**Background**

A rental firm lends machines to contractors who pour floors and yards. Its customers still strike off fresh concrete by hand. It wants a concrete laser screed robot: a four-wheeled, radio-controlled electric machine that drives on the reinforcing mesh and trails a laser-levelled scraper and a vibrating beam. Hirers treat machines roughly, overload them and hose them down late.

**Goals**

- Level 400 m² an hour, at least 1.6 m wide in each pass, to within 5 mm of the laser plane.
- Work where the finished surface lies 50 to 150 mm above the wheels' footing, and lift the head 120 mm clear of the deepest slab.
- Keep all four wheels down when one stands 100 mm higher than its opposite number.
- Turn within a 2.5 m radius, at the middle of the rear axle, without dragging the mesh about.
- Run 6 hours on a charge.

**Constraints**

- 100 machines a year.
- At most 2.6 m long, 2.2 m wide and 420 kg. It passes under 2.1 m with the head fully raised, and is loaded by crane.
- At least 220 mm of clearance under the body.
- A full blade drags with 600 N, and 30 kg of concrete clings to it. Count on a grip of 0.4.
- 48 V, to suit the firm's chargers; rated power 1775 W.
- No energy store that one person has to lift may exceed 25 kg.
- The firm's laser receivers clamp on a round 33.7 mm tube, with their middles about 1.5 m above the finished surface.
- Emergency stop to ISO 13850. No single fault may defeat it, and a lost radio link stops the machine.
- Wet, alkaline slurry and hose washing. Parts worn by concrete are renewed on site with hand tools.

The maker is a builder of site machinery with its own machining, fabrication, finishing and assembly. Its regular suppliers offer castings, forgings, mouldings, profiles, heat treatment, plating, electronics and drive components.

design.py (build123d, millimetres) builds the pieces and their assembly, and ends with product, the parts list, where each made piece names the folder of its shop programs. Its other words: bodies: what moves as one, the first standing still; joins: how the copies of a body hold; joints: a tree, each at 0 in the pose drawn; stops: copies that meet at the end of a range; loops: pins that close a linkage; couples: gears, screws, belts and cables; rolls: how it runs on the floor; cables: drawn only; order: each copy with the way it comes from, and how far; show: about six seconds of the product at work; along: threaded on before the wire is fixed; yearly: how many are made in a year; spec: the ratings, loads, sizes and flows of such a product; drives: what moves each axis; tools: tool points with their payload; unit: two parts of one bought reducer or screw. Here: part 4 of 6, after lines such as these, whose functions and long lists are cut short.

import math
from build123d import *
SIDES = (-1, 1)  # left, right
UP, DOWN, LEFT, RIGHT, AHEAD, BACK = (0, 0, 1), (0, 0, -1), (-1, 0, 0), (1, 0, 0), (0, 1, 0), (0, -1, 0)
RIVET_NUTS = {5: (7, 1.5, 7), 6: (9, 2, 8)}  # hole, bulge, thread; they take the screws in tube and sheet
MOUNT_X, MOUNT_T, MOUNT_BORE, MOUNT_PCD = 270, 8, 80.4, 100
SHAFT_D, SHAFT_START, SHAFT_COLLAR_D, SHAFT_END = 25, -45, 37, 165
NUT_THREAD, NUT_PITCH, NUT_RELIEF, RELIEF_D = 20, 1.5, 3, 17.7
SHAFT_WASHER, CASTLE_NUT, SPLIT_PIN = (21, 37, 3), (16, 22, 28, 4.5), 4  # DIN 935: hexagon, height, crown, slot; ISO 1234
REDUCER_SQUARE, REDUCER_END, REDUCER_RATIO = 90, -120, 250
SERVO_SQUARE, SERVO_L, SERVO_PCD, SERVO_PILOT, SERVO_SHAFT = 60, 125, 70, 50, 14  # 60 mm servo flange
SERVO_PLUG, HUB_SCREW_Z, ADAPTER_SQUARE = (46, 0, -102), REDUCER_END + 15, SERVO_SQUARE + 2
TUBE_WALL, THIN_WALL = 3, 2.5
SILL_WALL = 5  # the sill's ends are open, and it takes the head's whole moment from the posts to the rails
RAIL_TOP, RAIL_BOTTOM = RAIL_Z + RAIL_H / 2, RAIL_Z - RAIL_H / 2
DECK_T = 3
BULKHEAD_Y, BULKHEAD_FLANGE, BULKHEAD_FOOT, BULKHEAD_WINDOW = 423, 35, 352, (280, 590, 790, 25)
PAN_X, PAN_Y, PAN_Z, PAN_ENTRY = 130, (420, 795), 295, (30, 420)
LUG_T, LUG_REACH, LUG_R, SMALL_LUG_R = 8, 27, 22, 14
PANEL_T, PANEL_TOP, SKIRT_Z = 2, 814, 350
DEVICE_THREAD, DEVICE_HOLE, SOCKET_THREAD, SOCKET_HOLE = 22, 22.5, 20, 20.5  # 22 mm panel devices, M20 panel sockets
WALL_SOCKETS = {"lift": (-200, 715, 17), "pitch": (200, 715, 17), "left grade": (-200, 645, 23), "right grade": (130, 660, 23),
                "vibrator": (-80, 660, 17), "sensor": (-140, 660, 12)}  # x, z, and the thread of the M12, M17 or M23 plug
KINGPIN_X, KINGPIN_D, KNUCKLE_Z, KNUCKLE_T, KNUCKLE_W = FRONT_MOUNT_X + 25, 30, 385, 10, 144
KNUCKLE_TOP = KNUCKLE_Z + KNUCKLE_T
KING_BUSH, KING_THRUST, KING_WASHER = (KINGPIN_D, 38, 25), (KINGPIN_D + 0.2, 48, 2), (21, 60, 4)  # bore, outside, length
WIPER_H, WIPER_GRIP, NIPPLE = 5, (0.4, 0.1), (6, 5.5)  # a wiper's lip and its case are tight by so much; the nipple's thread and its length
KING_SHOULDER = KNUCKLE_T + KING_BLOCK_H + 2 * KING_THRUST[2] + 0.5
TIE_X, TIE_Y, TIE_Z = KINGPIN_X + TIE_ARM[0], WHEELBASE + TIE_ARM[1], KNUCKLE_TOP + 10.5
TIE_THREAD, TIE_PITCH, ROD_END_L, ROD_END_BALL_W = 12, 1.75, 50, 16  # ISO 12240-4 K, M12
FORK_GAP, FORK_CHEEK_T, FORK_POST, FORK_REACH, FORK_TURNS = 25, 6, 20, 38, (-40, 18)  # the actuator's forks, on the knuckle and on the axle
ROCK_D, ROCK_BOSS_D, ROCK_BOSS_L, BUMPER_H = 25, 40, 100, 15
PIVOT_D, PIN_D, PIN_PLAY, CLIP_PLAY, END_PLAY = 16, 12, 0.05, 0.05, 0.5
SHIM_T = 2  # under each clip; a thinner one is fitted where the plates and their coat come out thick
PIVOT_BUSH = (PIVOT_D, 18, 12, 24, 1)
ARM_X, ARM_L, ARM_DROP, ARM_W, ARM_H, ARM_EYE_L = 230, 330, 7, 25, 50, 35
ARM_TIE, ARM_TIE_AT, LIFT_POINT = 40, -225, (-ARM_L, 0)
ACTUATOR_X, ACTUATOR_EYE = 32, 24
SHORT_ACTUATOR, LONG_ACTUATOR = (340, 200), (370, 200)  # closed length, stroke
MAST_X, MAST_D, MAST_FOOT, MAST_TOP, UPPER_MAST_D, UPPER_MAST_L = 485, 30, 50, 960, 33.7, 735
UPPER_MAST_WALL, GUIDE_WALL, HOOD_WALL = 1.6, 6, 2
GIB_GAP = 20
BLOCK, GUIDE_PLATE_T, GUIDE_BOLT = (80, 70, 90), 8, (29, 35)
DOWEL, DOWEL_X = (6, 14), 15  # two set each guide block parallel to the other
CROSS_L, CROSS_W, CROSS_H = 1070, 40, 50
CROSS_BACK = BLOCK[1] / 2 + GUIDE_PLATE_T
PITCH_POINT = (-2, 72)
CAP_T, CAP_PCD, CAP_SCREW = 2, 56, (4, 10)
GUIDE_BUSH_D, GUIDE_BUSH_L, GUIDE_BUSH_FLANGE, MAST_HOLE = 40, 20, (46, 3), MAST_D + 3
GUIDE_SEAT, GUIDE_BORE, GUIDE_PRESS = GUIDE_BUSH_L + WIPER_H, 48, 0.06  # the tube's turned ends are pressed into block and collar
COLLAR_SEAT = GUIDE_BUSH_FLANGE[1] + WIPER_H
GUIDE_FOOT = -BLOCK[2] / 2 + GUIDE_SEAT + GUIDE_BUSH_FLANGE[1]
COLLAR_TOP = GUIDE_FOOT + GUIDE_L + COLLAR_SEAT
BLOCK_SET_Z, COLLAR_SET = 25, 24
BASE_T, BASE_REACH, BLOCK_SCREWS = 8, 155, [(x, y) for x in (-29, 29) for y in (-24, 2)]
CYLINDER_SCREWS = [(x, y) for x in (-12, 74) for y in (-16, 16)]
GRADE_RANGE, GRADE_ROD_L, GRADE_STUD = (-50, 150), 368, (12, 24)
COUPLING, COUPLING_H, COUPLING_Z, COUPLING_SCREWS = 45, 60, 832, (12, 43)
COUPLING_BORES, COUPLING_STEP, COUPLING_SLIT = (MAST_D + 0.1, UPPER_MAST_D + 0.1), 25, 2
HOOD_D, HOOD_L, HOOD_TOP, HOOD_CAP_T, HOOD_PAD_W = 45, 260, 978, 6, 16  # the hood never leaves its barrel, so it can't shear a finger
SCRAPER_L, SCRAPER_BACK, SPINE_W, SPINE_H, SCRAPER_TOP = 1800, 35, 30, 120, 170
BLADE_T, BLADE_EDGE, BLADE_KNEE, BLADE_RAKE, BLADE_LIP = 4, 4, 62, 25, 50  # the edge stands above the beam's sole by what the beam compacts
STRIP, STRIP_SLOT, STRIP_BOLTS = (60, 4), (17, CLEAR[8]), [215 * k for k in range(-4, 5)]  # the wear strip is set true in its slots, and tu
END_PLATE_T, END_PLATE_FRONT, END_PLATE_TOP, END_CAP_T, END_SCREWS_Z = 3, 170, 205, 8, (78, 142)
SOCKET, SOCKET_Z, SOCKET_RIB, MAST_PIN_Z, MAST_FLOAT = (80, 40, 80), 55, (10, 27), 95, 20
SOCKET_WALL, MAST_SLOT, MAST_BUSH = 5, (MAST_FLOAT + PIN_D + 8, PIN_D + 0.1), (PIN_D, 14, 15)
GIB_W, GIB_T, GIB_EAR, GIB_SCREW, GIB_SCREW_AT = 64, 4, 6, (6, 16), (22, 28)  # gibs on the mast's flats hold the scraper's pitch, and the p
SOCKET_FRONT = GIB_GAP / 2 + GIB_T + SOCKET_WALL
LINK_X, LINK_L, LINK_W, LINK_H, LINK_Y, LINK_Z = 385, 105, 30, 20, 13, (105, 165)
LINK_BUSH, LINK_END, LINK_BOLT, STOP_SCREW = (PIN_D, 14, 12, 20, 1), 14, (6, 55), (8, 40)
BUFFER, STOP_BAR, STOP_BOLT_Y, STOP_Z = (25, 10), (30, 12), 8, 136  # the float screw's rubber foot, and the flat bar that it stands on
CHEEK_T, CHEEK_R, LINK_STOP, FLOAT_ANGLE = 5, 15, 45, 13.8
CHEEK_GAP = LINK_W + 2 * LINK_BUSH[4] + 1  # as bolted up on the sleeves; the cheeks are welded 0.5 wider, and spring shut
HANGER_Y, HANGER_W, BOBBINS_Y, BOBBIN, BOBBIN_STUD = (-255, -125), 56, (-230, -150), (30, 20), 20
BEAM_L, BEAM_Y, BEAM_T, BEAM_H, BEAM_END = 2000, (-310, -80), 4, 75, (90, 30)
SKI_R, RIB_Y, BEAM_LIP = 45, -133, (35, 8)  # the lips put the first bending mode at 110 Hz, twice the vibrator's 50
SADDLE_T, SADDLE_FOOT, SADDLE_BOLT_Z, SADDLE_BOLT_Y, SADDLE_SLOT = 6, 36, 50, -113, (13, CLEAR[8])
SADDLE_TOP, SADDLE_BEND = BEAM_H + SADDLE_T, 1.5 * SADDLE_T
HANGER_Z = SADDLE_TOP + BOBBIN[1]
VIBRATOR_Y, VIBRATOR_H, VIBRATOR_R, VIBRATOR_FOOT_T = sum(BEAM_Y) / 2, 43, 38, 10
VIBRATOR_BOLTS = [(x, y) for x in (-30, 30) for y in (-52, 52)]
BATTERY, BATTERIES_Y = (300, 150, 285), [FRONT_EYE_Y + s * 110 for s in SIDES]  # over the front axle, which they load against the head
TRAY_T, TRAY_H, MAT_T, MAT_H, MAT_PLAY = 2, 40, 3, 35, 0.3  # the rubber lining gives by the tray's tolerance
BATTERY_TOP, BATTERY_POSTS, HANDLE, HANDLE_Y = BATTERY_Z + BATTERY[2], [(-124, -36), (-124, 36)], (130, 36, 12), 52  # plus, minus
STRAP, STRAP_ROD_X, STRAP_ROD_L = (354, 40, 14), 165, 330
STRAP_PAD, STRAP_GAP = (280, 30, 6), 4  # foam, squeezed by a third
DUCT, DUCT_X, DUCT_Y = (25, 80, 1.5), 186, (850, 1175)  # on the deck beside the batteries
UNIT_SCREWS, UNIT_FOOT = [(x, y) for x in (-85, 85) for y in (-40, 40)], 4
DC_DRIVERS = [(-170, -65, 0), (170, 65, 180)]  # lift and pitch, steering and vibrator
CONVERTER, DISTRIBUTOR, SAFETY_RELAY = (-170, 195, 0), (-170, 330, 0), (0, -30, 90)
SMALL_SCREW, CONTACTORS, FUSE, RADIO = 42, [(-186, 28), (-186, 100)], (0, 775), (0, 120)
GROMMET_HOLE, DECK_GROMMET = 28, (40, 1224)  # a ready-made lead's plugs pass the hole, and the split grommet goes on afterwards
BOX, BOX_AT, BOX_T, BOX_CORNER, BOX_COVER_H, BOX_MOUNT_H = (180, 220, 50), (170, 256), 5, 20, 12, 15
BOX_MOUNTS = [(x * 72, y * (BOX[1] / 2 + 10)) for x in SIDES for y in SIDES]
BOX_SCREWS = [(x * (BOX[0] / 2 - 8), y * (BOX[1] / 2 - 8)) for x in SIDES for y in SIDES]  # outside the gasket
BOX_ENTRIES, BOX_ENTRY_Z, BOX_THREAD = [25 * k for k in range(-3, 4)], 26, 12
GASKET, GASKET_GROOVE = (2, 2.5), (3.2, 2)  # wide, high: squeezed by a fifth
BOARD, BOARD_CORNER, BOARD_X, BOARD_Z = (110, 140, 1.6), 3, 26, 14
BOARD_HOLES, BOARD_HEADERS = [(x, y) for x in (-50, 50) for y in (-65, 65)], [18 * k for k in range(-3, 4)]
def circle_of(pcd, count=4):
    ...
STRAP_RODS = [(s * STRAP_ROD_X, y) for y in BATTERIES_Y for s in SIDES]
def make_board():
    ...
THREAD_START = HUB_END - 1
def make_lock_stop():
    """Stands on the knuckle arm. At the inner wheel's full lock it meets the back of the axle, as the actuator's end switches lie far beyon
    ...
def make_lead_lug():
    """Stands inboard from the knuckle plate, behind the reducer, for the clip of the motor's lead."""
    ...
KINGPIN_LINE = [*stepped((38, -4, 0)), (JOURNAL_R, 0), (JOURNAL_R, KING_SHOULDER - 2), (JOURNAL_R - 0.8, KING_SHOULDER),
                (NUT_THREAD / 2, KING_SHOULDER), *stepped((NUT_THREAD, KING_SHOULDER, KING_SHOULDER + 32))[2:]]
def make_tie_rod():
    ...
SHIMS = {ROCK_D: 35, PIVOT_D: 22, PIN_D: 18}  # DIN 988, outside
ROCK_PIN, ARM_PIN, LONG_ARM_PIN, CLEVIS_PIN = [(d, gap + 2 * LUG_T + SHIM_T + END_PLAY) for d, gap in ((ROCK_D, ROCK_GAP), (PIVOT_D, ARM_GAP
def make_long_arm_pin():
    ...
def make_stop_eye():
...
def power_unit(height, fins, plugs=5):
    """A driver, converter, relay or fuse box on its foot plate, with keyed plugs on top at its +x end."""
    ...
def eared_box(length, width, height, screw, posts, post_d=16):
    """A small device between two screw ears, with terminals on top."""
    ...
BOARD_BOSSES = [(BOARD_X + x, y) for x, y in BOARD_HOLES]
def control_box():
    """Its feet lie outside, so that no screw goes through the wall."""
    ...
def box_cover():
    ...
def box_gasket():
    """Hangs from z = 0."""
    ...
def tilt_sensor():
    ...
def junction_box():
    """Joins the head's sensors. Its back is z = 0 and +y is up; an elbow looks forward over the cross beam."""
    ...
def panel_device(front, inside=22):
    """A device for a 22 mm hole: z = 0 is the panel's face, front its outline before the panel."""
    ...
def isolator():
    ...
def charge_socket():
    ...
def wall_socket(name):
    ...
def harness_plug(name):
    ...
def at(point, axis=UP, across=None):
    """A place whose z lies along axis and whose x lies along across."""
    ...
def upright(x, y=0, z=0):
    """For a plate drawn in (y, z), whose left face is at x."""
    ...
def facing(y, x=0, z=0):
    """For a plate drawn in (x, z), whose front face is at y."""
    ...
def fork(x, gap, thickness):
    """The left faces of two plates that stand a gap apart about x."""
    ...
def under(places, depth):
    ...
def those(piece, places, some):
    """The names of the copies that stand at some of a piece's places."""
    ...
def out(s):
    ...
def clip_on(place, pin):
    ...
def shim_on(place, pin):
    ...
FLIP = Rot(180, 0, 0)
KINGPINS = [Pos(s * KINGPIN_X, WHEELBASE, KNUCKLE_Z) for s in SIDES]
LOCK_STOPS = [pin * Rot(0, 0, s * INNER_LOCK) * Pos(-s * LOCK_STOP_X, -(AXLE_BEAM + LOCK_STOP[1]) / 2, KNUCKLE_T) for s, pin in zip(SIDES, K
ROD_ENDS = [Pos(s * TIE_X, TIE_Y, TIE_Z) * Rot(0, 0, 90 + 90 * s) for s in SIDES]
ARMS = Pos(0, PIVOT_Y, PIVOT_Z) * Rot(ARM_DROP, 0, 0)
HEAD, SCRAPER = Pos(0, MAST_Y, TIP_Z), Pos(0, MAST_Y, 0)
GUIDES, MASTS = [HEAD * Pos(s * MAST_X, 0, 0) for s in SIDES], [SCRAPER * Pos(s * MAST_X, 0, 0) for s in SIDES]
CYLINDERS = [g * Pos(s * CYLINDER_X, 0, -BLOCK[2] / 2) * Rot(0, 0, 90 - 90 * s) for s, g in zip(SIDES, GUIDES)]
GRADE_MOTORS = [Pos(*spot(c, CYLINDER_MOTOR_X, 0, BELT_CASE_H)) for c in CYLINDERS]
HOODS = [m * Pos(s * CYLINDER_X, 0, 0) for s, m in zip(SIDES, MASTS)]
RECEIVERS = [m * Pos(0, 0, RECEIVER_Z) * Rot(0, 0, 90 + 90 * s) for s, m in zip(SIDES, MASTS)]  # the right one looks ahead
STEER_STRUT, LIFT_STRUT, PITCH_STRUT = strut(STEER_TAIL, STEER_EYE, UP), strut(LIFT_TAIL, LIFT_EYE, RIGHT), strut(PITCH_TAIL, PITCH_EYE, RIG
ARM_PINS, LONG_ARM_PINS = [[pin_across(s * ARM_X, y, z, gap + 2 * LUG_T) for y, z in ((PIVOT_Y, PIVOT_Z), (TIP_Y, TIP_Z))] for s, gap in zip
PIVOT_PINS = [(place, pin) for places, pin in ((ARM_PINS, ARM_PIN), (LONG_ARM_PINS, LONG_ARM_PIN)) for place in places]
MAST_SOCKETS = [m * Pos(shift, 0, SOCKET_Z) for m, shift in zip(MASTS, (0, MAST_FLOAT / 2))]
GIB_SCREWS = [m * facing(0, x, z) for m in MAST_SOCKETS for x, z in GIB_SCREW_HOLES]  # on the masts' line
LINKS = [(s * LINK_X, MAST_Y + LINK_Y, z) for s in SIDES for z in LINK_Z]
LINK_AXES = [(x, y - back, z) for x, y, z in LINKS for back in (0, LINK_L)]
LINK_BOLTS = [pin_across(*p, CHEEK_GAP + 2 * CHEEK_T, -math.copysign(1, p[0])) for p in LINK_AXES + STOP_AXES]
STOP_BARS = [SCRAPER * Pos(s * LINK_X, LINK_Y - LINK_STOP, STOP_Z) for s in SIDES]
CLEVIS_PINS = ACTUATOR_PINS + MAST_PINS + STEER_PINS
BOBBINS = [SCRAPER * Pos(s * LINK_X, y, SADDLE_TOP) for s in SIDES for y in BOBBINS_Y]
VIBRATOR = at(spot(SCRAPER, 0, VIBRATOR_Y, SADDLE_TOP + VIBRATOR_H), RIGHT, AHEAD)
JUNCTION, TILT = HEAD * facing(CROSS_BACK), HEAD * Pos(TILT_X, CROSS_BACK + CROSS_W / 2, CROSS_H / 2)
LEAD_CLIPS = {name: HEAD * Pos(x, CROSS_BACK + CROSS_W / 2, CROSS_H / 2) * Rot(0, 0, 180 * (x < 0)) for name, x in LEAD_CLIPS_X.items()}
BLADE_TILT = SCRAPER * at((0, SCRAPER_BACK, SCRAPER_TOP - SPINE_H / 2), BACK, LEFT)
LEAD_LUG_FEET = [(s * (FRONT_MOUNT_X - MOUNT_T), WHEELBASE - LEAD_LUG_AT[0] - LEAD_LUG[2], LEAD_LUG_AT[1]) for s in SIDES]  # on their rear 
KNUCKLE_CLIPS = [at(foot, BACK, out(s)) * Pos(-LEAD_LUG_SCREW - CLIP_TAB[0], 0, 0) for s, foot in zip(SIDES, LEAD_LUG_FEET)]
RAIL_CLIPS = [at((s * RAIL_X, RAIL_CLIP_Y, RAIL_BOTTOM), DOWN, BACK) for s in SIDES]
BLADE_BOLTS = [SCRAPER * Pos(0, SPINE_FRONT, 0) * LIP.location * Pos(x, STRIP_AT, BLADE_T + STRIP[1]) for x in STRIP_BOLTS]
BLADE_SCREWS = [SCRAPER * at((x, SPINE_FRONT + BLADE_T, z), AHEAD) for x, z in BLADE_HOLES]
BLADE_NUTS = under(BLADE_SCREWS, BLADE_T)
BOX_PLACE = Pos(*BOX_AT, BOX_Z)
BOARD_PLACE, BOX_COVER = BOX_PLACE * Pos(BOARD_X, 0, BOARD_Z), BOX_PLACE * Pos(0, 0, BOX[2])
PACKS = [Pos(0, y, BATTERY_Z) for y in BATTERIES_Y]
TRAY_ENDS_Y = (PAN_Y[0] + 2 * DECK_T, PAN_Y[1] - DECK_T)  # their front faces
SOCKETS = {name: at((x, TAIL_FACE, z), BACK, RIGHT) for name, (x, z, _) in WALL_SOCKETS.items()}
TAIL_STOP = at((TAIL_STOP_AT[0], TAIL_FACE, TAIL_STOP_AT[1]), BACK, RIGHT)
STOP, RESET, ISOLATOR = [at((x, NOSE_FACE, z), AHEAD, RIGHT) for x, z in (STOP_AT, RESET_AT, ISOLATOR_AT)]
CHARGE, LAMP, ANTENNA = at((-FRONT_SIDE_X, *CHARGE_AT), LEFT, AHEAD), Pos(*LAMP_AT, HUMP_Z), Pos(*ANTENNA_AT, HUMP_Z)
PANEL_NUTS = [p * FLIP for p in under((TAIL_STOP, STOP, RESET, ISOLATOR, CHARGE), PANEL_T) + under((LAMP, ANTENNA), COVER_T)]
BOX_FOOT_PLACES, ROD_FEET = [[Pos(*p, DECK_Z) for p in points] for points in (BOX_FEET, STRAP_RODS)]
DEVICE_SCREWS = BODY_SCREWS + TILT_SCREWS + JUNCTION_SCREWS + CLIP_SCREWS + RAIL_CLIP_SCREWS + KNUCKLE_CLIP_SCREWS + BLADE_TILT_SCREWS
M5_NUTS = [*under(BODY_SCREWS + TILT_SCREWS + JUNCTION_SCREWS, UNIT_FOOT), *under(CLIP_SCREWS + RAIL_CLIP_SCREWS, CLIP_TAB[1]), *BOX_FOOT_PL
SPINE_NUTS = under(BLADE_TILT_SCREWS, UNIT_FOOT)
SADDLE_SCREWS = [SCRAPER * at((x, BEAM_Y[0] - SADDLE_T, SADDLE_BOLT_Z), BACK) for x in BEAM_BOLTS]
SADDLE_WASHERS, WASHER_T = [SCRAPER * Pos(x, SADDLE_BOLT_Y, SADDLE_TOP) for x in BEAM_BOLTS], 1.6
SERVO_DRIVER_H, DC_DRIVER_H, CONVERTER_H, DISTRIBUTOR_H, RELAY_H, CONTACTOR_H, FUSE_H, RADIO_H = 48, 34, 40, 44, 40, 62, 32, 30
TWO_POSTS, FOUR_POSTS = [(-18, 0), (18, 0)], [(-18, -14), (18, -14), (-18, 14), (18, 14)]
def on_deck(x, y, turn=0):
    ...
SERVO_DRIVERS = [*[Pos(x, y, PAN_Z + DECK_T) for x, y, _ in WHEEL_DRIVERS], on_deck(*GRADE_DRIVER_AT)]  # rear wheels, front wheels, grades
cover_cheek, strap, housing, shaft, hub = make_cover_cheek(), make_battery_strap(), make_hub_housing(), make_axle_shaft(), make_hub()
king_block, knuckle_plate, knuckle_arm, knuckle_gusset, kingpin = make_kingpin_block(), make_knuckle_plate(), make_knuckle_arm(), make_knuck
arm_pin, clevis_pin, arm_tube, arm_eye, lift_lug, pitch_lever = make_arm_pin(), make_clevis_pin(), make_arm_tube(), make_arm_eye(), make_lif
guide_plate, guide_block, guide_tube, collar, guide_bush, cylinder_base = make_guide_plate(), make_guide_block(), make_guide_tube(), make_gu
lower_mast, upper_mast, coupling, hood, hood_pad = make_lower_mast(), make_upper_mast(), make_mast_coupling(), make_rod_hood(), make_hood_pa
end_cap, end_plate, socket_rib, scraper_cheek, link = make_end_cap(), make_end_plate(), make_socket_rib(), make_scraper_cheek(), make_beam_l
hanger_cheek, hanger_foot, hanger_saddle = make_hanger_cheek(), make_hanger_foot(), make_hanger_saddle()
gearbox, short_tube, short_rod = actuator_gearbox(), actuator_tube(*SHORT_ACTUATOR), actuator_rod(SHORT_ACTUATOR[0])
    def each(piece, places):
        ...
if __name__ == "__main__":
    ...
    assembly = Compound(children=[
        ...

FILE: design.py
        *each(make_lock_stop(), LOCK_STOPS),  # Lock stop
        *each(kingpin, KINGPINS),  # Kingpin
        *each(ring(*KING_WASHER), under(KINGPINS, -KING_SHOULDER)),  # Kingpin washer
        *each(lock_nut(NUT_THREAD), under(KINGPINS, -KING_SHOULDER - KING_WASHER[2])),  # Kingpin nut
        *each(make_lead_lug(), [at(foot, AHEAD, out(-s)) for s, foot in zip(SIDES, LEAD_LUG_FEET)]),  # Lead lug
        at((0, TIE_Y, TIE_Z), RIGHT) * make_tie_rod(),  # Tie rod-1
        *each(rod_end(), ROD_ENDS),  # Rod end
        *each(rod_end_ball(), ROD_ENDS),  # Rod end ball
        *each(plain_nut(TIE_THREAD, 18, 6), [e * at((ROD_END_L, 0, 0), RIGHT, AHEAD) for e in ROD_ENDS]),  # Tie rod nut
        *each(cap_screw(12, 45), [e * Pos(0, 0, ROD_END_BALL_W / 2) for e in ROD_ENDS]),  # Rod end bolt
        *each(ring(13, 24, 2.5), [Pos(s * TIE_X, TIE_Y, KNUCKLE_TOP) for s in SIDES]),  # Rod end washer
        *each(lock_nut(12), [at((s * TIE_X, TIE_Y, KNUCKLE_Z), DOWN) for s in SIDES]),  # Rod end nut
        *each(gearbox, [STEER_STRUT[0], LIFT_STRUT[0]]),  # Short actuator gearbox
        *each(short_tube, [STEER_STRUT[0], LIFT_STRUT[0]]),  # Short actuator tube
        *each(short_rod, [STEER_STRUT[1], LIFT_STRUT[1]]),  # Short actuator rod
        PITCH_STRUT[0] * gearbox,  # Long actuator gearbox-1
        PITCH_STRUT[0] * actuator_tube(*LONG_ACTUATOR),  # Long actuator tube-1
        PITCH_STRUT[1] * actuator_rod(LONG_ACTUATOR[0]),  # Long actuator rod-1

        *each(arm_tube, [ARMS * Pos(s * ARM_X, 0, 0) for s in SIDES]),  # Arm tube
        *each(arm_eye, [ARMS * at((s * ARM_X + ARM_W / 2, 0, 0), LEFT, BACK) for s in SIDES]),  # Arm eye
        *each(make_stop_eye(), [ARMS * upright(s * ARM_X - ARM_W / 2, -ARM_L) for s in SIDES]),  # Stop eye
        ARMS * Pos(0, ARM_TIE_AT, 0) * make_arm_tie(),  # Arm tie-1
        *each(lift_lug, [ARMS * upright(x, *LIFT_POINT) for x in fork(-ACTUATOR_X, FORK_GAP, LUG_T)]),  # Lift lug
        *each(flanged_bush(*PIVOT_BUSH), [ARMS * at((s * ARM_X + e * ARM_W / 2, y, 0), out(e)) for s in SIDES for y in (0, -ARM_L) for e in SIDES]),  # Arm bush
        *each(arm_pin, ARM_PINS),  # Arm pin
        *each(make_long_arm_pin(), LONG_ARM_PINS),  # Long arm pin
        *each(shim(PIVOT_D), [shim_on(p, pin) for p, pin in PIVOT_PINS]),  # Large shim
        *each(e_clip(PIVOT_D), [clip_on(p, pin) for p, pin in PIVOT_PINS]),  # Large clip
        *each(clevis_pin, CLEVIS_PINS),  # Clevis pin
        *each(shim(PIN_D), [shim_on(p, CLEVIS_PIN) for p in CLEVIS_PINS]),  # Small shim
        *each(e_clip(PIN_D), [clip_on(p, CLEVIS_PIN) for p in CLEVIS_PINS]),  # Small clip

        HEAD * Pos(0, CROSS_BACK + CROSS_W / 2, 0) * make_cross_beam(),  # Cross beam-1
        *each(pitch_lever, [HEAD * upright(x, *PITCH_POINT) for x in fork(ACTUATOR_X, FORK_GAP, LUG_T)]),  # Pitch lever
        *each(guide_plate, [g * facing(CROSS_BACK) for g in GUIDES]),  # Guide plate
        *each(tube_plug(CROSS_W, CROSS_H, 1.5 * TUBE_WALL, TUBE_WALL), [HEAD * at((s * CROSS_L / 2, CROSS_BACK + CROSS_W / 2, 0), out(s), AHEAD) for s in SIDES]),  # Cross beam plug
        *each(guide_block, GUIDES),  # Guide block
        *each(guide_tube, [g * Pos(0, 0, GUIDE_FOOT) for g in GUIDES]),  # Guide tube
        *each(collar, [g * Pos(0, 0, COLLAR_TOP) for g in GUIDES]),  # Guide collar
        *each(guide_bush, [g * p for g in GUIDES for p in (Pos(0, 0, GUIDE_SEAT - BLOCK[2] / 2), Pos(0, 0, COLLAR_TOP - COLLAR_SEAT))]),  # Guide bush
        *each(wiper(MAST_D, GUIDE_BUSH_D), [g * p for g in GUIDES for p in (Pos(0, 0, WIPER_H - BLOCK[2] / 2) * FLIP, Pos(0, 0, COLLAR_TOP - WIPER_H))]),  # Mast wiper
        *each(make_wiper_cap(), under(GUIDES, -COLLAR_TOP)),  # Wiper cap
        *each(button_screw(*CAP_SCREW), [g * Pos(*p, COLLAR_TOP + CAP_T) for g in GUIDES for p in circle_of(CAP_PCD)]),  # Wiper screw
        *each(set_screw(6, 6), [g * at((0, -GUIDE_END_R - 6, z), BACK) for g in GUIDES for z in (BLOCK_SET_Z, COLLAR_TOP - COLLAR_SET)]),  # Guide set screw
        *each(cap_screw(8, 20), [g * at((x, CROSS_BACK, z), AHEAD) for g in GUIDES for x, z in GUIDE_BOLTS]),  # Guide screw
        *each(plain_rod(*DOWEL, DOWEL[1]), [g * at((x, CROSS_BACK, z), BACK) for g in GUIDES for x, z in DOWELS]),  # Guide dowel
        *each(cylinder_base, [GUIDES[0] * Pos(0, 0, -BLOCK[2] / 2) * Rot(0, 180, 0), GUIDES[1] * Pos(0, 0, -BLOCK[2] / 2 - BASE_T)]),  # Cylinder base
        *each(cap_screw(6, 16), [p * Pos(0, 0, -BASE_T) * FLIP for g, c in zip(GUIDES, CYLINDERS)
                                 for p in (*[g * Pos(*b, -BLOCK[2] / 2) for b in BLOCK_SCREWS], *[c * Pos(*b) for b in CYLINDER_SCREWS])]),  # Base screw
        *each(grade_cylinder(), CYLINDERS),  # Grade cylinder
        *each(grade_motor(), GRADE_MOTORS),  # Grade motor
        *each(grade_rod(), [h * Pos(0, 0, HOOD_TOP) for h in HOODS]),  # Grade rod
        *each(lower_mast, [m * Pos(0, 0, MAST_FOOT) for m in MASTS]),  # Lower mast
        *each(plain_bush(*MAST_BUSH), [m * facing(MAST_BUSH[2] / 2, 0, MAST_PIN_Z) for m in MASTS]),  # Mast bush
        *each(upper_mast, [m * Pos(0, 0, COUPLING_Z + COUPLING_STEP) for m in MASTS]),  # Upper mast
        *each(coupling, [m * Pos(0, 0, COUPLING_Z) for m in MASTS]),  # Mast coupling
        *each(cap_screw(8, 55), [m * at((-s * COUPLING / 2, 0, COUPLING_Z + z), out(-s)) for s, m in zip(SIDES, MASTS) for z in COUPLING_SCREWS]),  # Coupling screw
        *each(hood, [h * Pos(0, 0, HOOD_TOP - HOOD_L) for h in HOODS]),  # Rod hood
        *each(hood_pad, [m * at((s * COUPLING / 2, 0, COUPLING_Z), UP, out(s)) for s, m in zip(SIDES, MASTS)]),  # Hood pad
        *each(make_hood_cap(), [h * Pos(0, 0, HOOD_TOP) for h in HOODS]),  # Hood cap
        *each(lock_nut(GRADE_STUD[0]), [h * Pos(0, 0, HOOD_TOP + HOOD_CAP_T) for h in HOODS]),  # Hood nut
        *each(round_plug(UPPER_MAST_D, UPPER_MAST_WALL), [m * Pos(0, 0, COUPLING_Z + COUPLING_STEP + UPPER_MAST_L) for m in MASTS]),  # Mast plug
        *each(receiver(), RECEIVERS),  # Receiver
        *each(receiver_clamp(), RECEIVERS),  # Receiver clamp
        *each(star_knob(), [r * at((0, UPPER_MAST_D / 2 + 14, 3), AHEAD) for r in RECEIVERS]),  # Receiver knob
        JUNCTION * junction_box(),  # Junction box-1
        *each(tilt_sensor(), [TILT, BLADE_TILT]),  # Tilt sensor
        *each(lead_clip(), [*LEAD_CLIPS.values(), *RAIL_CLIPS, *KNUCKLE_CLIPS]),  # Lead clip

        SCRAPER * Pos(0, SCRAPER_BACK + SPINE_W / 2, SCRAPER_TOP - SPINE_H / 2) * make_scraper_spine(),  # Scraper spine-1
        SCRAPER * Pos(0, SPINE_FRONT, 0) * make_blade(),  # Blade-1
        BLADE_BOLTS[len(BLADE_BOLTS) // 2] * Pos(0, 0, -STRIP[1]) * make_wear_strip(),  # Wear strip-1
        *each(button_screw(8, 20), BLADE_BOLTS),  # Strip screw
        *each(lock_nut(8), [p * FLIP for p in under(BLADE_BOLTS, BLADE_T + STRIP[1])]),  # Strip nut
        *each(end_cap, [SCRAPER * upright(x) for x in fork(0, 2 * SPINE_X, END_CAP_T)]),  # End cap
        *each(end_plate, [SCRAPER * upright(x) for x in fork(0, SCRAPER_L - 2 * END_PLATE_T, END_PLATE_T)]),  # End plate
        *each(button_screw(8, 12), [SCRAPER * at((s * SCRAPER_L / 2, y, z), out(s)) for s in SIDES for y, z in END_SCREWS]),  # End plate screw
        MAST_SOCKETS[0] * Pos(0, SOCKET_FRONT - SOCKET[1] / 2, 0) * make_pinned_socket(),  # Pinned socket-1
        MAST_SOCKETS[1] * Pos(0, SOCKET_FRONT - SOCKET[1] / 2, 0) * make_slotted_socket(),  # Slotted socket-1
        *each(socket_rib, [m * Pos(e * SOCKET_RIB[1], SOCKET_FRONT, 0) for m in MAST_SOCKETS for e in SIDES]),  # Socket rib
        *each(make_socket_gib(), [m * facing(y + GIB_T) for m in MAST_SOCKETS for y in fork(0, GIB_GAP, GIB_T)]),  # Socket gib
        *each(set_screw(*GIB_SCREW), under(GIB_SCREWS, -GIB_GAP / 2 - GIB_T - GIB_SCREW[1])),  # Gib screw
        *each(plain_nut(GIB_SCREW[0], *NUTS[GIB_SCREW[0]][:2]), under(GIB_SCREWS, SOCKET_FRONT - SOCKET[1])),  # Gib nut
        *each(rivet_nut(5, THIN_WALL), SPINE_NUTS),  # Spine rivet nut
        *each(rivet_nut(6, THIN_WALL), BLADE_NUTS),  # Blade rivet nut
        *each(button_screw(6, 16), BLADE_SCREWS),  # Blade screw
        *each(scraper_cheek, [SCRAPER * upright(x) for s in SIDES for x in fork(s * LINK_X, CHEEK_GAP, CHEEK_T)]),  # Scraper cheek
        *each(link, [Pos(*p) for p in LINKS[::2]]),  # Beam link
        *each(make_stop_link(), [Pos(*p) for p in LINKS[1::2]]),  # Stop link
        *each(flanged_bush(*LINK_BUSH), [at((x + e * LINK_W / 2, y, z), out(e)) for x, y, z in LINK_AXES for e in SIDES]),  # Link bush
        *each(make_link_sleeve(), [p * FLIP for p in under(LINK_BOLTS[:len(LINK_AXES)], CHEEK_T)]),  # Link sleeve
        *each(make_stop_bar(), STOP_BARS),  # Stop bar
        *each(cap_screw(*LINK_BOLT), LINK_BOLTS),  # Link bolt
        *each(lock_nut(LINK_BOLT[0]), [p * FLIP for p in under(LINK_BOLTS, CHEEK_GAP + 2 * CHEEK_T)]),  # Link nut
        *each(float_screw(), under(STOP_BARS, -STOP_BAR[1] / 2)),  # Float screw
        *each(plain_nut(STOP_SCREW[0], *NUTS[STOP_SCREW[0]][:2]), under(STOP_BARS, STOP_Z - LINK_Z[1] - LINK_H / 2)),  # Float nut
        *each(hanger_cheek, [SCRAPER * upright(x) for s in SIDES for x in fork(s * LINK_X, CHEEK_GAP, CHEEK_T)]),  # Hanger cheek
        *each(hanger_foot, [SCRAPER * Pos(s * LINK_X, 0, HANGER_Z) for s in SIDES]),  # Hanger foot
        *each(rubber_mount(*BOBBIN, 8, BOBBIN_STUD, BOBBIN_STUD), BOBBINS),  # Beam isolator
        *each(lock_nut(8), [b * Pos(0, 0, BOBBIN[1] + CHEEK_T) for b in BOBBINS] + [b * FLIP for b in under(BOBBINS, SADDLE_T)]),  # Isolator nut
        SCRAPER * make_beam(),  # Beam-1
        *each(hanger_saddle, [SCRAPER * Pos(s * LINK_X, 0, 0) for s in SIDES]),  # Hanger saddle
        SCRAPER * make_vibrator_saddle(),  # Vibrator saddle-1
        *each(button_screw(8, 20), SADDLE_SCREWS),  # Saddle screw
        *each(ring(8.4, 16, WASHER_T), SADDLE_WASHERS),  # Saddle washer
        *each(button_screw(8, 25), under(SADDLE_WASHERS, -WASHER_T)),  # Rib screw
        *each(lock_nut(8), [p * FLIP for p in under(SADDLE_SCREWS, SADDLE_T + BEAM_T) + under(SADDLE_WASHERS, SADDLE_T + BEAM_LIP[1])]),  # Saddle nut
        VIBRATOR * vibrator_case(),  # Vibrator case-1
        *each(vibrator_cap(), [VIBRATOR, VIBRATOR * FLIP]),  # Vibrator cap
        VIBRATOR * vibrator_rotor(),  # Vibrator rotor-1
        *each(cap_screw(8, 30), [SCRAPER * Pos(x, VIBRATOR_Y + y, SADDLE_TOP + VIBRATOR_FOOT_T) for x, y in VIBRATOR_BOLTS]),  # Vibrator bolt
        *each(lock_nut(8), [SCRAPER * at((x, VIBRATOR_Y + y, SADDLE_TOP - SADDLE_T), DOWN) for x, y in VIBRATOR_BOLTS]),  # Vibrator nut

        *each(battery_mat(), under(PACKS, MAT_T)),  # Battery mat
        *each(battery(), PACKS),  # Battery
        *each(strap, [Pos(0, y, BATTERY_TOP + STRAP_GAP) for y in BATTERIES_Y]),  # Battery strap
        *each(strap_pad(), [Pos(0, y, BATTERY_TOP + STRAP_GAP) for y in BATTERIES_Y]),  # Strap pad
        *each(plain_rod(6, STRAP_ROD_L), [Pos(*p, BATTERY_TOP + 20) for p in STRAP_RODS]),  # Strap rod
        *each(lock_nut(6), [Pos(*p, BATTERY_TOP + STRAP_GAP + TRAY_T) for p in STRAP_RODS]),  # Strap nut
        on_deck(DUCT_X, 0) * cable_duct(),  # Cable duct-1
        Pos(0, BULKHEAD_Y, 0) * edge_trim(),  # Edge trim-1
        *each(power_unit(SERVO_DRIVER_H, 9), SERVO_DRIVERS),  # Servo driver
        *each(power_unit(DC_DRIVER_H, 6), [on_deck(*p) for p in DC_DRIVERS]),  # DC motor driver
        on_deck(*CONVERTER) * power_unit(CONVERTER_H, 12, 2),  # Converter-1
        on_deck(*DISTRIBUTOR) * power_unit(DISTRIBUTOR_H, 0, 11),  # Distribution block-1
        on_deck(*SAFETY_RELAY) * power_unit(RELAY_H, 0, 7),  # Safety relay-1
        *each(eared_box(66, 60, CONTACTOR_H, SMALL_SCREW, FOUR_POSTS), [on_deck(*p) for p in CONTACTORS]),  # Contactor
        on_deck(*FUSE) * eared_box(66, 34, FUSE_H, SMALL_SCREW, TWO_POSTS),  # Main fuse-1
        on_deck(*RADIO) * eared_box(66, 90, RADIO_H, SMALL_SCREW, FOUR_POSTS),  # Radio receiver-1
        *each(rivet_nut(5, DECK_T), M5_NUTS),  # Small rivet nut
        *each(button_screw(5, 16), DEVICE_SCREWS),  # Device screw
        *each(grommet(DECK_T), [Pos(*DECK_GROMMET, RAIL_TOP), *[facing(y, s * PAN_ENTRY[0], PAN_ENTRY[1]) for y in TRAY_ENDS_Y for s in SIDES]]),  # Deck grommet
        *each(rubber_mount(15, BOX_MOUNT_H, 5, 12, 12), BOX_FOOT_PLACES),  # Box mount
        *each(lock_nut(5), [BOX_PLACE * Pos(*p, UNIT_FOOT) for p in BOX_MOUNTS]),  # Box nut
        BOX_PLACE * control_box(),  # Control box-1
        BOX_COVER * box_cover(),  # Box cover-1
        BOX_COVER * Pos(0, 0, GASKET_GROOVE[1]) * box_gasket(),  # Box gasket-1
        *each(cap_screw(4, 20), [BOX_COVER * Pos(*p, BOX_COVER_H) for p in BOX_SCREWS]),  # Box screw
        *each(cable_gland(), [BOX_PLACE * at((-BOX[0] / 2, y, BOX_ENTRY_Z), LEFT, UP) for y in BOX_ENTRIES]),  # Box gland
        BOX_PLACE * at((0, -BOX[1] / 2, BOX_ENTRY_Z), BACK) * sealing_plug(BOX_THREAD, 17, 7),  # Box vent-1
        BOARD_PLACE * make_board(),  # Controller board-1
        *each(button_screw(3, 6), [BOARD_PLACE * Pos(*p, BOARD[2]) for p in BOARD_HOLES]),  # Board screw
        SOCKETS["lift"] * wall_socket("lift"),  # Wall socket-1
        SOCKETS["pitch"] * wall_socket("pitch"),  # Pitch socket-1
        SOCKETS["left grade"] * wall_socket("left grade"),  # Left grade socket-1
        SOCKETS["right grade"] * wall_socket("right grade"),  # Right grade socket-1
        SOCKETS["vibrator"] * wall_socket("vibrator"),  # Vibrator socket-1
        SOCKETS["sensor"] * wall_socket("sensor"),  # Sensor socket-1
        *each(plain_nut(SOCKET_THREAD, 24, 4), [p * FLIP for p in under(SOCKETS.values(), PANEL_T)]),  # Socket nut
        SOCKETS["lift"] * harness_plug("lift"),  # Harness plug-1
        SOCKETS["pitch"] * harness_plug("pitch"),  # Pitch plug-1
        SOCKETS["left grade"] * harness_plug("left grade"),  # Left grade plug-1
        SOCKETS["right grade"] * harness_plug("right grade"),  # Right grade plug-1
        SOCKETS["vibrator"] * harness_plug("vibrator"),  # Vibrator plug-1
        SOCKETS["sensor"] * harness_plug("sensor"),  # Sensor plug-1
        *each(panel_device([(15, 0), (15, 10), (9, 10), (9, 18), (20, 18), (20, 30, 8), (0, 30)], 45), [TAIL_STOP, STOP]),  # Stop button
        RESET * panel_device([(15, 0), (15, 10), (11, 10), (11, 12), (0, 12)], 45),  # Reset button-1
        ISOLATOR * isolator(),  # Isolator-1
        CHARGE * charge_socket(),  # Charge socket-1
        LAMP * panel_device([(27, 0), (27, 6), (25, 6), (25, 30, 20), (0, 30)]),  # Status lamp-1
        ANTENNA * panel_device([(24, 0), (23, 14, 5), (0, 14)]),  # Antenna-1
        *each(plain_nut(DEVICE_THREAD, 27, 5), PANEL_NUTS),  # Panel nut
    ])


# ---- The product

def named(piece, *numbers):
    """Copies of a piece by their numbers."""
    return [f"{piece}-{n}" for n in numbers]


def lot(piece, k, size):
    """The k-th set of so many copies, counting from 1."""
    return named(piece, *range((k - 1) * size + 1, k * size + 1))


def nth(k, *pieces):
    return [f"{piece}-{k}" for piece in pieces]


def pieces_of(material, finish, *names):
    return {name: {"folder": name.lower().replace(" ", "_"), "material": material, "finish": finish} for name in names}


def bought(name, finish, grams=None, material=None, **more):
    return {"bought": name, "finish": finish, **({"grams": grams} if grams else {}), **({"material": material} if material else {}), **more}


def thread(d, pitch, start, end, male=False):
    return {"male": male, "d": d, "pitch": pitch, "from": start, "to": end}


def rivet_nut_entry(d, pitch, wall, grams):
    _, bulge, threaded = RIVET_NUTS[d]
    return bought(f"blind rivet nut M{d}, knurled, small sunk head, set in {wall} mm", "zinc steel", grams, "steel", set=True,
                  threads=[thread(d, pitch, (0, 0, -wall - bulge), (0, 0, -wall - bulge - threaded))])


STEEL, ALLOY, STAINLESS = "mild steel S235", "aluminium 6061-T6", "stainless steel 304"
BLACK, GREY, ORANGE, ANODISED = "#16181c paint", "#68737b paint", "#f5731a paint", "#1e1f22 anodised"
DEVICE = [thread(DEVICE_THREAD, 1.5, (0, 0, 0), (0, 0, -20), True)]
WHEEL = "25x8-12 all-terrain wheel, 4 x 100"
BEARING = "deep groove ball bearing 6206-2RS, 30 x 62 x 16"

REDUCER = "planetary reducer, 90 mm frame, 250:1, hollow keyed output, 175 N m"
SERVO = "brushless servo motor 48 V 250 W 3000 rpm, 60 mm flange, with 24 V spring brake and encoder, IP65"
ACTUATOR = "linear actuator 48 V 150 W, 5 kN at 11 mm/s, 16 mm/s free, self-locking screw that holds 10 kN, potentiometer, end switches, IP66"
SHORT, LONG = [f"{ACTUATOR}, {stroke} mm stroke, {closed} mm closed" for closed, stroke in (SHORT_ACTUATOR, LONG_ACTUATOR)]
CYLINDER = "servo electric cylinder 48 V 150 W, 1.5 kN, 200 mm stroke, belt and 16 x 5 ball screw, brake and absolute encoder, IP65"
VIBRATOR_UNIT = "vibration motor 48 V 150 W 3000 rpm, 1 kN, IP66"
RECEIVER_UNIT = "laser receiver 24 V 3 W, 360 degree, CAN, with mast clamp"
ROD_END = "rod end ISO 12240-4 K, M12 female"
CONNECTORS = {  # socket, plug, kind; no plug fits another's socket
    "lift": ("Wall socket", "Harness plug", "M17, 7 poles, 10 A, key 1"), "pitch": ("Pitch socket", "Pitch plug", "M17, 7 poles, 10 A, key 2"),
    "left grade": ("Left grade socket", "Left grade plug", "M23 hybrid for one servo, screened, 20 A, key 1"),
    "right grade": ("Right grade socket", "Right grade plug", "M23 hybrid for one servo, screened, 20 A, key 2"),
    "vibrator": ("Vibrator socket", "Vibrator plug", "M17, 3 poles, 16 A"), "sensor": ("Sensor socket", "Sensor plug", "M12, 5 poles, 4 A, CAN")}


def connector_entries(name):
    socket, plug, kind = CONNECTORS[name]
    shell = WALL_SOCKETS[name][2]
    return {socket: bought(f"panel socket {kind}, IP67", "nickel", 3 * shell, "brass", threads=[thread(SOCKET_THREAD, 1.5, (0, 0, 0), (0, 0, -20), True), thread(shell, 1, (0, 0, 4), (0, 0, 16), True)]),
            plug: bought(f"cable plug {kind}, IP67, with a gland for its lead", "black plastic", 3 * shell, "PA6", threads=[thread(shell, 1, (0, 0, 5), (0, 0, 16))])}


PIECES = {
    **pieces_of(STEEL, BLACK, "Rail", "Header", "Rear post", "Nose tube", "Axle tube", "Drive plate", "Drive gusset", "Rock bracket", "Arm lug", "Actuator lug", "Eye pad", "Cover pad",
                "Rear deck", "Front deck", "Corner deck", "Bulkhead", "Belly pan", "Battery tray", "Tray end", "Front post", "Waist post", "Side stay", "Lid gutter", "Eye bar",
                "Axle doubler", "Rock boss", "Kingpin block", "Steering anchor", "Fork cheek", "Fork post", "Knuckle plate", "Knuckle arm", "Knuckle gusset", "Lock stop", "Lead lug",
                "Arm tube", "Arm eye", "Stop eye", "Arm tie", "Lift lug", "Pitch lever", "Cylinder base", "Wiper cap", "Rod hood", "Hood cap", "Hood pad",
                "Scraper spine", "Blade", "End cap", "End plate", "Pinned socket", "Slotted socket", "Socket rib", "Scraper cheek",
                "Beam link", "Stop link", "Stop bar", "Hanger cheek", "Hanger foot"),
    **pieces_of("steel DC01", GREY, "Left rear side", "Right rear side", "Left front side", "Right front side", "Tail panel", "Nose panel"),
    **pieces_of("steel DC01", ORANGE, "Lid", "Cover top", "Cover cheek"),
    **pieces_of("galvanised steel DX51D", "zinc steel", "Battery strap"),
    **pieces_of(ALLOY, ANODISED, "Hub housing", "Guide block", "Guide tube"),
    **pieces_of(ALLOY, "aluminium", "Guide collar", "Mast coupling", "Bearing spacer"),
    **pieces_of("aluminium 6063-T6", BLACK, "Beam"),
    **pieces_of("aluminium 5052-H32", BLACK, "Hanger saddle", "Vibrator saddle"),
    **pieces_of("wear steel 450 HB", BLACK, "Wear strip"),
    **pieces_of("alloy steel 42CrMo4", "blackened steel", "Axle shaft"),
    **pieces_of("alloy steel 42CrMo4", "chrome", "Lower mast"),
    **pieces_of("steel C45", "#b8302a paint", "Hub"),
    **pieces_of("structural steel S355", BLACK, "Sill", "Axle beam", "Cross beam", "Guide plate"),
    **pieces_of("structural steel S355", "chrome", "Kingpin"),
    **pieces_of("phosphor bronze", "bronze", "Socket gib"),
    **pieces_of("steel C45", "zinc steel", "Tie rod", "Arm pin", "Long arm pin", "Clevis pin"),
    **pieces_of("steel C45", "chrome", "Rock pin"),
    **pieces_of(STAINLESS, "stainless steel", "Upper mast"),
    **pieces_of("stainless steel 303", "stainless steel", "Link sleeve"),
    **pieces_of("acetal (POM)", "white plastic", "Guide bush"),
    **pieces_of("FR4", "green", "Controller board"),
    **{name: {"bought": size} for name, size in {
        "Housing screw": "ISO4762 M8x30", "Wheel stud": "ISO4762 M10x25", "Wheel nut": "DIN1587 M10",
        "Shaft washer": "ISO7089 M20", "Kingpin nut": "ISO10511 M20x1.5", "Motor screw": "ISO4762 M5x16", "Motor set screw": "ISO4026 M5x8", "Tie rod nut": "ISO4035 M12", "Rod end bolt": "ISO4762 M12x45",
        "Rod end washer": "ISO7089 M12", "Rod end nut": "ISO7040 M12", "Large clip": "DIN6799 12", "Small clip": "DIN6799 9", "Guide set screw": "ISO4026 M6x6",
        "Guide screw": "ISO4762 M8x20", "Base screw": "ISO4762 M6x16", "Coupling screw": "ISO4762 M8x55", "Hood nut": "ISO7040 M12", "Guide dowel": "ISO2338 6x14",
        "Strip screw": "ISO7380 M8x20", "Strip nut": "ISO7040 M8", "Link bolt": "ISO4762 M6x55", "Link nut": "ISO7040 M6", "Float nut": "ISO4032 M8",
        "Wiper screw": "ISO7380 M4x10", "Gib screw": "ISO4026 M6x16", "Gib nut": "ISO4032 M6",
        "Rib screw": "ISO7380 M8x25", "Saddle washer": "ISO7089 M8", "Strap rod": "ROD M6x330", "Strap nut": "ISO7040 M6",
        "End plate screw": "ISO7380 M8x12", "Isolator nut": "ISO7040 M8", "Saddle screw": "ISO7380 M8x20", "Saddle nut": "ISO7040 M8", "Vibrator bolt": "ISO4762 M8x30", "Vibrator nut": "ISO7040 M8",
        "Device screw": "ISO7380 M5x16", "Box nut": "ISO7040 M5", "Box screw": "ISO4762 M4x20", "Box gland": "GLAND M12", "Board screw": "ISO7380 M3x6"}.items()},
    "Panel screw": bought("ISO7380 M6x16", "zinc steel"),
    "Blade screw": bought("ISO7380 M6x16", "zinc steel"),
    "Large rivet nut": rivet_nut_entry(6, 1, TUBE_WALL, 4),
    "Nose rivet nut": rivet_nut_entry(6, 1, PANEL_T, 4),
    "Sill rivet nut": rivet_nut_entry(6, 1, SILL_WALL, 5),
    "Small rivet nut": rivet_nut_entry(5, 0.8, DECK_T, 2),
    "Spine rivet nut": rivet_nut_entry(5, 0.8, THIN_WALL, 2),
    "Blade rivet nut": rivet_nut_entry(6, 1, THIN_WALL, 4),
    "Shaft nut": bought("castle nut DIN 935 M20 x 1.5", "zinc steel", 75, "steel", threads=[thread(NUT_THREAD, NUT_PITCH, (0, 0, 0), (0, 0, CASTLE_NUT[1]))]),
    "Split pin": bought("split pin ISO 1234 4 x 40", "zinc steel", 4, "steel", set=True),
    "Lifting eye": bought("eye bolt DIN 580 M12", "zinc steel", 180, "steel", threads=[thread(12, 1.75, (0, 0, 0), (0, 0, -20.5), True)]),
    "Bearing inner ring": bought(BEARING, "steel", 70, "steel"),
    "Bearing outer ring": bought(BEARING, "steel", 130, "steel"),
    "Circlip": bought("internal circlip DIN 472 62 x 2", "blackened steel", 12, "spring steel", flexible=True),
    "Hub seal": bought("double-lip shaft seal 40 x 55 x 8", "black rubber", 12, "rubber NBR"),
    "Key": bought("parallel key DIN 6885 A 8 x 7 x 32", "steel", 13, "steel"),
    "Rim": bought(WHEEL, "#1b1c1f paint", 4500, "steel"),
    "Tyre": bought(WHEEL, "#4a453c rubber", 8500, "rubber NR"),  # tubeless
    "Reducer case": bought(REDUCER, "blackened steel", 2600, "steel", threads=[thread(8, 1.25, (*p, -MOUNT_T), (*p, -MOUNT_T - 14)) for p in circle_of(MOUNT_PCD)]
                           + [thread(5, 0.8, (*p, REDUCER_END), (*p, REDUCER_END + 12)) for p in circle_of(SERVO_PCD)]
                           + [thread(8, 1, (ADAPTER_SQUARE / 2, 0, HUB_SCREW_Z), (ADAPTER_SQUARE / 2 - 12, 0, HUB_SCREW_Z))]),
    "Reducer plug": bought("screw plug DIN 908 M8 x 1 with a captive seal", "zinc steel", 5, "steel", threads=[thread(8, 1, (0, 0, 0), (0, 0, -8), True)]),
    "Reducer output": bought(REDUCER, "steel", 1300, "steel"),
    "Reducer input": bought(REDUCER, "steel", 150, "steel", threads=[thread(5, 0.8, (SERVO_SHAFT / 2 + 8, 0, HUB_SCREW_Z), (SERVO_SHAFT / 2, 0, HUB_SCREW_Z))]),
    "Wheel motor": bought(SERVO, BLACK, 1350, "aluminium"),
    "Wheel motor rotor": bought(SERVO, "steel", 350, "steel"),
    "Kingpin bush": bought("bronze bush ISO 4379 30 x 38 x 25, with grease grooves", "bronze", 92, "phosphor bronze"),  # the grooves are left out
    "Kingpin seal": bought("metal-cased pin dust seal 30 x 38 x 5, whose lip lets old grease out", "black rubber", 7, "rubber NBR"),
    "Thrust washer": bought("bronze thrust washer 30 x 48 x 2", "bronze", 19, "phosphor bronze"),
    "Kingpin washer": bought("large washer ISO 7093, 21 x 60 x 4", "stainless steel", 78, "stainless steel"),
    "Grease nipple": bought("grease nipple DIN 71412 A, M6 x 1", "zinc steel", 3, "steel", threads=[thread(NIPPLE[0], 1, (0, 0, 0), (0, 0, -NIPPLE[1]), True)]),
    "Mast bush": bought("polymer plain bearing 12 x 14 x 15, for dirt and wet", "dark grey plastic", 1, "acetal (POM)"),
    "Rock bush": bought("flanged oil-filled sintered bronze bush 25 x 30 x 32", "bronze", 50, "sintered bronze"),
    "Rock clip": bought("external circlip DIN 471 25 x 1.2", "blackened steel", 2, "spring steel", flexible=True),
    **{f"{size} shim": bought(f"shim ring DIN 988 {d} x {SHIMS[d]} x {SHIM_T}", "stainless steel", grams, "stainless steel") for size, d, grams in (("Rock", ROCK_D, 7), ("Large", PIVOT_D, 3), ("Small", PIN_D, 2))},
    "Link bush": bought("flanged polymer plain bearing 12 x 14 x 12, for dirt and wet", "dark grey plastic", 1, "PA6"),
    "Arm bush": bought("flanged polymer plain bearing 16 x 18 x 12", "dark grey plastic", 2, "PA6"),
    "Axle bumper": bought("rubber bumper 25 x 15, M6 x 18 stud", "black rubber", 18, "rubber NR", threads=[thread(6, 1, (0, 0, 0), (0, 0, -18), True)]),
    "Rod end": bought(ROD_END, "zinc steel", 85, "steel", threads=[thread(TIE_THREAD, TIE_PITCH, (ROD_END_L, 0, 0), (ROD_END_L - 24, 0, 0))]),
    "Rod end ball": bought(ROD_END, "steel", 28, "steel"),
    "Short actuator gearbox": bought(SHORT, "#34363a paint", 1800, "aluminium"),
    "Short actuator tube": bought(SHORT, "aluminium", 1000, "aluminium"),
    "Short actuator rod": bought(SHORT, "stainless steel", 540, "stainless steel"),
    "Long actuator gearbox": bought(LONG, "#34363a paint", 1800, "aluminium"),
    "Long actuator tube": bought(LONG, "aluminium", 1050, "aluminium"),
    "Long actuator rod": bought(LONG, "stainless steel", 580, "stainless steel"),
    "Cross beam plug": bought("ribbed tube plug 50 x 40", "black plastic", 5, "LDPE", flexible=True),
    "Mast plug": bought("ribbed tube plug, round 33.7", "black plastic", 3, "LDPE", flexible=True),
    "Lid seal": bought("self-adhesive EPDM foam strip 10 x 6, 510 long", "black rubber", 5, "foam"),
    "Cover seal": bought("self-adhesive EPDM foam strip 10 x 6, 100 long", "black rubber", 1, "foam"),
    "Strap pad": bought("self-adhesive EPDM foam pad 280 x 30 x 6", "black rubber", 5, "foam"),
    "Cable duct": bought("self-adhesive cable duct 25 x 80, 325 long", "grey plastic", 120, "PVC"),
    "Edge trim": bought("rubber edge trim for 3 mm sheet, 920 long", "black rubber", 30, "rubber EPDM"),
    "Mast wiper": bought("metal-cased rod wiper 30 x 40 x 5", "black rubber", 9, "rubber NBR"),
    "Grade cylinder": bought(CYLINDER, "#222327 paint", 2300, "aluminium", threads=[thread(6, 1, (*p, 0), (*p, 14)) for p in CYLINDER_SCREWS]),
    "Grade motor": bought(CYLINDER, "aluminium", 900, "aluminium"),
    "Grade rod": bought(CYLINDER, "chrome", 600, "steel", threads=[thread(GRADE_STUD[0], 1.75, (0, 0, 0), (0, 0, GRADE_STUD[1]), True)]),
    "Receiver": bought(RECEIVER_UNIT, "#c4202c plastic", 1100, "PC"),
    "Receiver clamp": bought(RECEIVER_UNIT, ANODISED, 450, "aluminium", threads=[thread(8, 1.25, (0, 26, 3), (0, UPPER_MAST_D / 2, 3))]),
    "Receiver knob": bought("star knob screw M8 x 14", "black plastic", 20, "steel", threads=[thread(8, 1.25, (0, 0, 0), (0, 0, -14), True)]),
    "Junction box": bought("sealed junction box IP67 with terminals and glands", BLACK, 450, "aluminium"),
    "Tilt sensor": bought("inclinometer and gyroscope sensor 24 V 1 W, CAN", BLACK, 150, "aluminium"),
    "Lead clip": bought("P-clip for an 8 mm lead, M5 hole", "black plastic", 2, "PA6"),
    "Beam isolator": bought("rubber isolator 30 x 20, 70 Shore A, 400 N/mm, 75 N/mm in shear, M8 x 20 studs", "black rubber", 48, "rubber NR",
                            threads=[thread(8, 1.25, (0, 0, 0), (0, 0, -BOBBIN_STUD), True), thread(8, 1.25, (0, 0, BOBBIN[1]), (0, 0, BOBBIN[1] + BOBBIN_STUD), True)]),
    "Float screw": bought("rubber buffer 25 x 10, 55 Shore A, 350 N/mm, on an M8 x 40 steel stud with a hexagon socket", "black rubber", 26, "rubber NR",
                          threads=[thread(STOP_SCREW[0], 1.25, (0, 0, BUFFER[1]), (0, 0, BUFFER[1] + STOP_SCREW[1]), True)]),
    "Vibrator case": bought(VIBRATOR_UNIT, "#d9512f paint", 2000, "aluminium"),
    "Vibrator cap": bought(VIBRATOR_UNIT, "#77787a paint", 150, "steel"),
    "Vibrator rotor": bought(VIBRATOR_UNIT, "steel", 1100, "steel"),
    "Battery mat": bought("self-adhesive rubber mat 3 mm, cut to line the tray", "black rubber", 260, "rubber EPDM"),
    "Battery": bought("LiFePO4 battery pack 48 V 50 Ah for parallel use, IP67, two handles, keyed plugs, with fuse, protection board and thermistor", "#2b3f63 paint", 23000, "steel"),
    "Servo driver": bought("two-axis servo driver 48 V, 2 x 20 A peak, CAN, brake outputs, IP65", ANODISED, 1100, "aluminium"),
    "DC motor driver": bought("two-channel DC motor driver 48 V, 2 x 10 A peak, CAN, feedback inputs, IP65", "aluminium", 700, "aluminium"),
    "Converter": bought("DC-DC converter 48 V to 24 V 150 W, IP67", "aluminium", 800, "aluminium"),
    "Distribution block": bought("fused distribution block 48 V 80 A, IP65", "dark grey plastic", 600, "PA6 V0"),
    "Contactor": bought("sealed main contactor 48 V 100 A, 24 V coil, mirror contact, with precharge relay and resistor", "black plastic", 550, "PA6 V0"),
    "Safety relay": bought("two-channel emergency stop relay 24 V 3 W, monitored reset, cross-fault detection, two 6 A outputs, IP65", "#e0b020 plastic", 600, "PC V0"),
    "Main fuse": bought("fuse 60 A 80 V in a sealed holder, IP65", "black plastic", 120, "PA6 V0"),
    "Radio receiver": bought("radio remote control receiver 24 V 2 W, 200 m, CAN, two stop contacts that open on stop or a lost link, a start contact, IP65", "#e0b020 plastic", 300, "ABS"),
    "Deck grommet": bought(f"split rubber grommet for an 8 mm lead and a {GROMMET_HOLE} mm hole in 3 mm sheet", "black rubber", 4, "rubber EPDM"),
    "Control box": bought("die-cast enclosure 180 x 220, IP66, with feet and board bosses, tapped for glands", "#8d9096 paint", 950, "aluminium",
                          threads=[*[thread(3, 0.5, (*p, BOARD_Z), (*p, BOARD_Z - 8)) for p in BOARD_BOSSES], *[thread(4, 0.7, (*p, BOX[2]), (*p, BOX[2] - 12)) for p in BOX_SCREWS],
                                   *[thread(BOX_THREAD, 1.5, (-BOX[0] / 2, y, BOX_ENTRY_Z), (BOX_T - BOX[0] / 2, y, BOX_ENTRY_Z)) for y in BOX_ENTRIES],
                                   thread(BOX_THREAD, 1.5, (0, -BOX[1] / 2, BOX_ENTRY_Z), (0, BOX_T - BOX[1] / 2, BOX_ENTRY_Z))]),
    "Box cover": bought("cover of the die-cast enclosure 180 x 220", "#8d9096 paint", 420, "aluminium"),
    "Box gasket": bought("silicone gasket of the enclosure's cover", "black rubber", 4, "silicone"),
    "Box vent": bought("membrane vent M12 x 1.5, IP68", "grey plastic", 3, "PA6", threads=[thread(BOX_THREAD, 1.5, (0, 0, 0), (0, 0, -8), True)]),
    "Box mount": bought("rubber isolator 15 x 15, M5 x 12 studs", "black rubber", 8, "rubber NR",
                        threads=[thread(5, 0.8, (0, 0, 0), (0, 0, -12), True), thread(5, 0.8, (0, 0, BOX_MOUNT_H), (0, 0, BOX_MOUNT_H + 12), True)]),
    **{piece: entry for name in CONNECTORS for piece, entry in connector_entries(name).items()},
    "Socket nut": bought("lock nut M20 x 1.5 for panel sockets", "nickel", 7, "brass", threads=[thread(SOCKET_THREAD, 1.5, (0, 0, 0), (0, 0, 4))]),
    "Stop button": bought("emergency stop button 22 mm, two break contacts, 24 V 6 A", "#d01818 plastic", 70, "PA6", threads=DEVICE),
    "Reset button": bought("push button 22 mm, one make contact, 24 V 6 A, IP67", "#2458b8 plastic", 40, "PA6", threads=DEVICE),
    "Isolator": bought("battery isolator switch 48 V 100 A", "#d01818 plastic", 190, "PA6", threads=DEVICE),
    "Charge socket": bought("charge socket 48 V 30 A with cover", "#9c1626 plastic", 130, "PC", threads=DEVICE),
    "Status lamp": bought("LED status lamp 24 V 2 W, green, with M12 plug", "#3dff7a plastic", 60, "PC", threads=DEVICE),
    "Antenna": bought("puck antenna for the radio, with TNC plug", "black plastic", 60, "ABS", threads=DEVICE),
    "Panel nut": bought("lock nut M22 x 1.5 for panel devices", "nickel", 10, "brass", threads=[thread(DEVICE_THREAD, 1.5, (0, 0, 0), (0, 0, 5))]),
}
PIECES["Axle shaft"]["threads"] = [thread(NUT_THREAD, NUT_PITCH, (0, 0, THREAD_START + NUT_RELIEF), (0, 0, SHAFT_END), True)]
PIECES["Kingpin"]["threads"] = [thread(NUT_THREAD, NUT_PITCH, (0, 0, KING_SHOULDER + NUT_RELIEF), (0, 0, KINGPIN_LINE[-1][1]), True)]

CORNER_NAMES, SIDE_NAMES = ("rear left", "rear right", "front left", "front right"), ("left", "right")
LINK_NAMES = [f"{side} {level} link" for side in SIDE_NAMES for level in ("lower", "upper")]


def drive_case(k):
    return [*nth(k, "Hub housing", "Bearing spacer", "Circlip", "Hub seal", "Reducer case", "Reducer plug", "Wheel motor"), *lot("Bearing outer ring", k, 2), *lot("Housing screw", k, 4), *lot("Motor screw", k, 4)]


def pins(*numbers):
    return named("Clevis pin", *numbers) + named("Small shim", *numbers) + named("Small clip", *numbers)


def link_pivots(*numbers):
    return [copy for k in numbers for copy in nth(k, "Link sleeve", "Link bolt", "Link nut")]


def device_screws(places):
    return those("Device screw", DEVICE_SCREWS, places)


LINK_COPIES = [f"{piece}-{k}" for k in (1, 2) for piece in ("Beam link", "Stop link")]
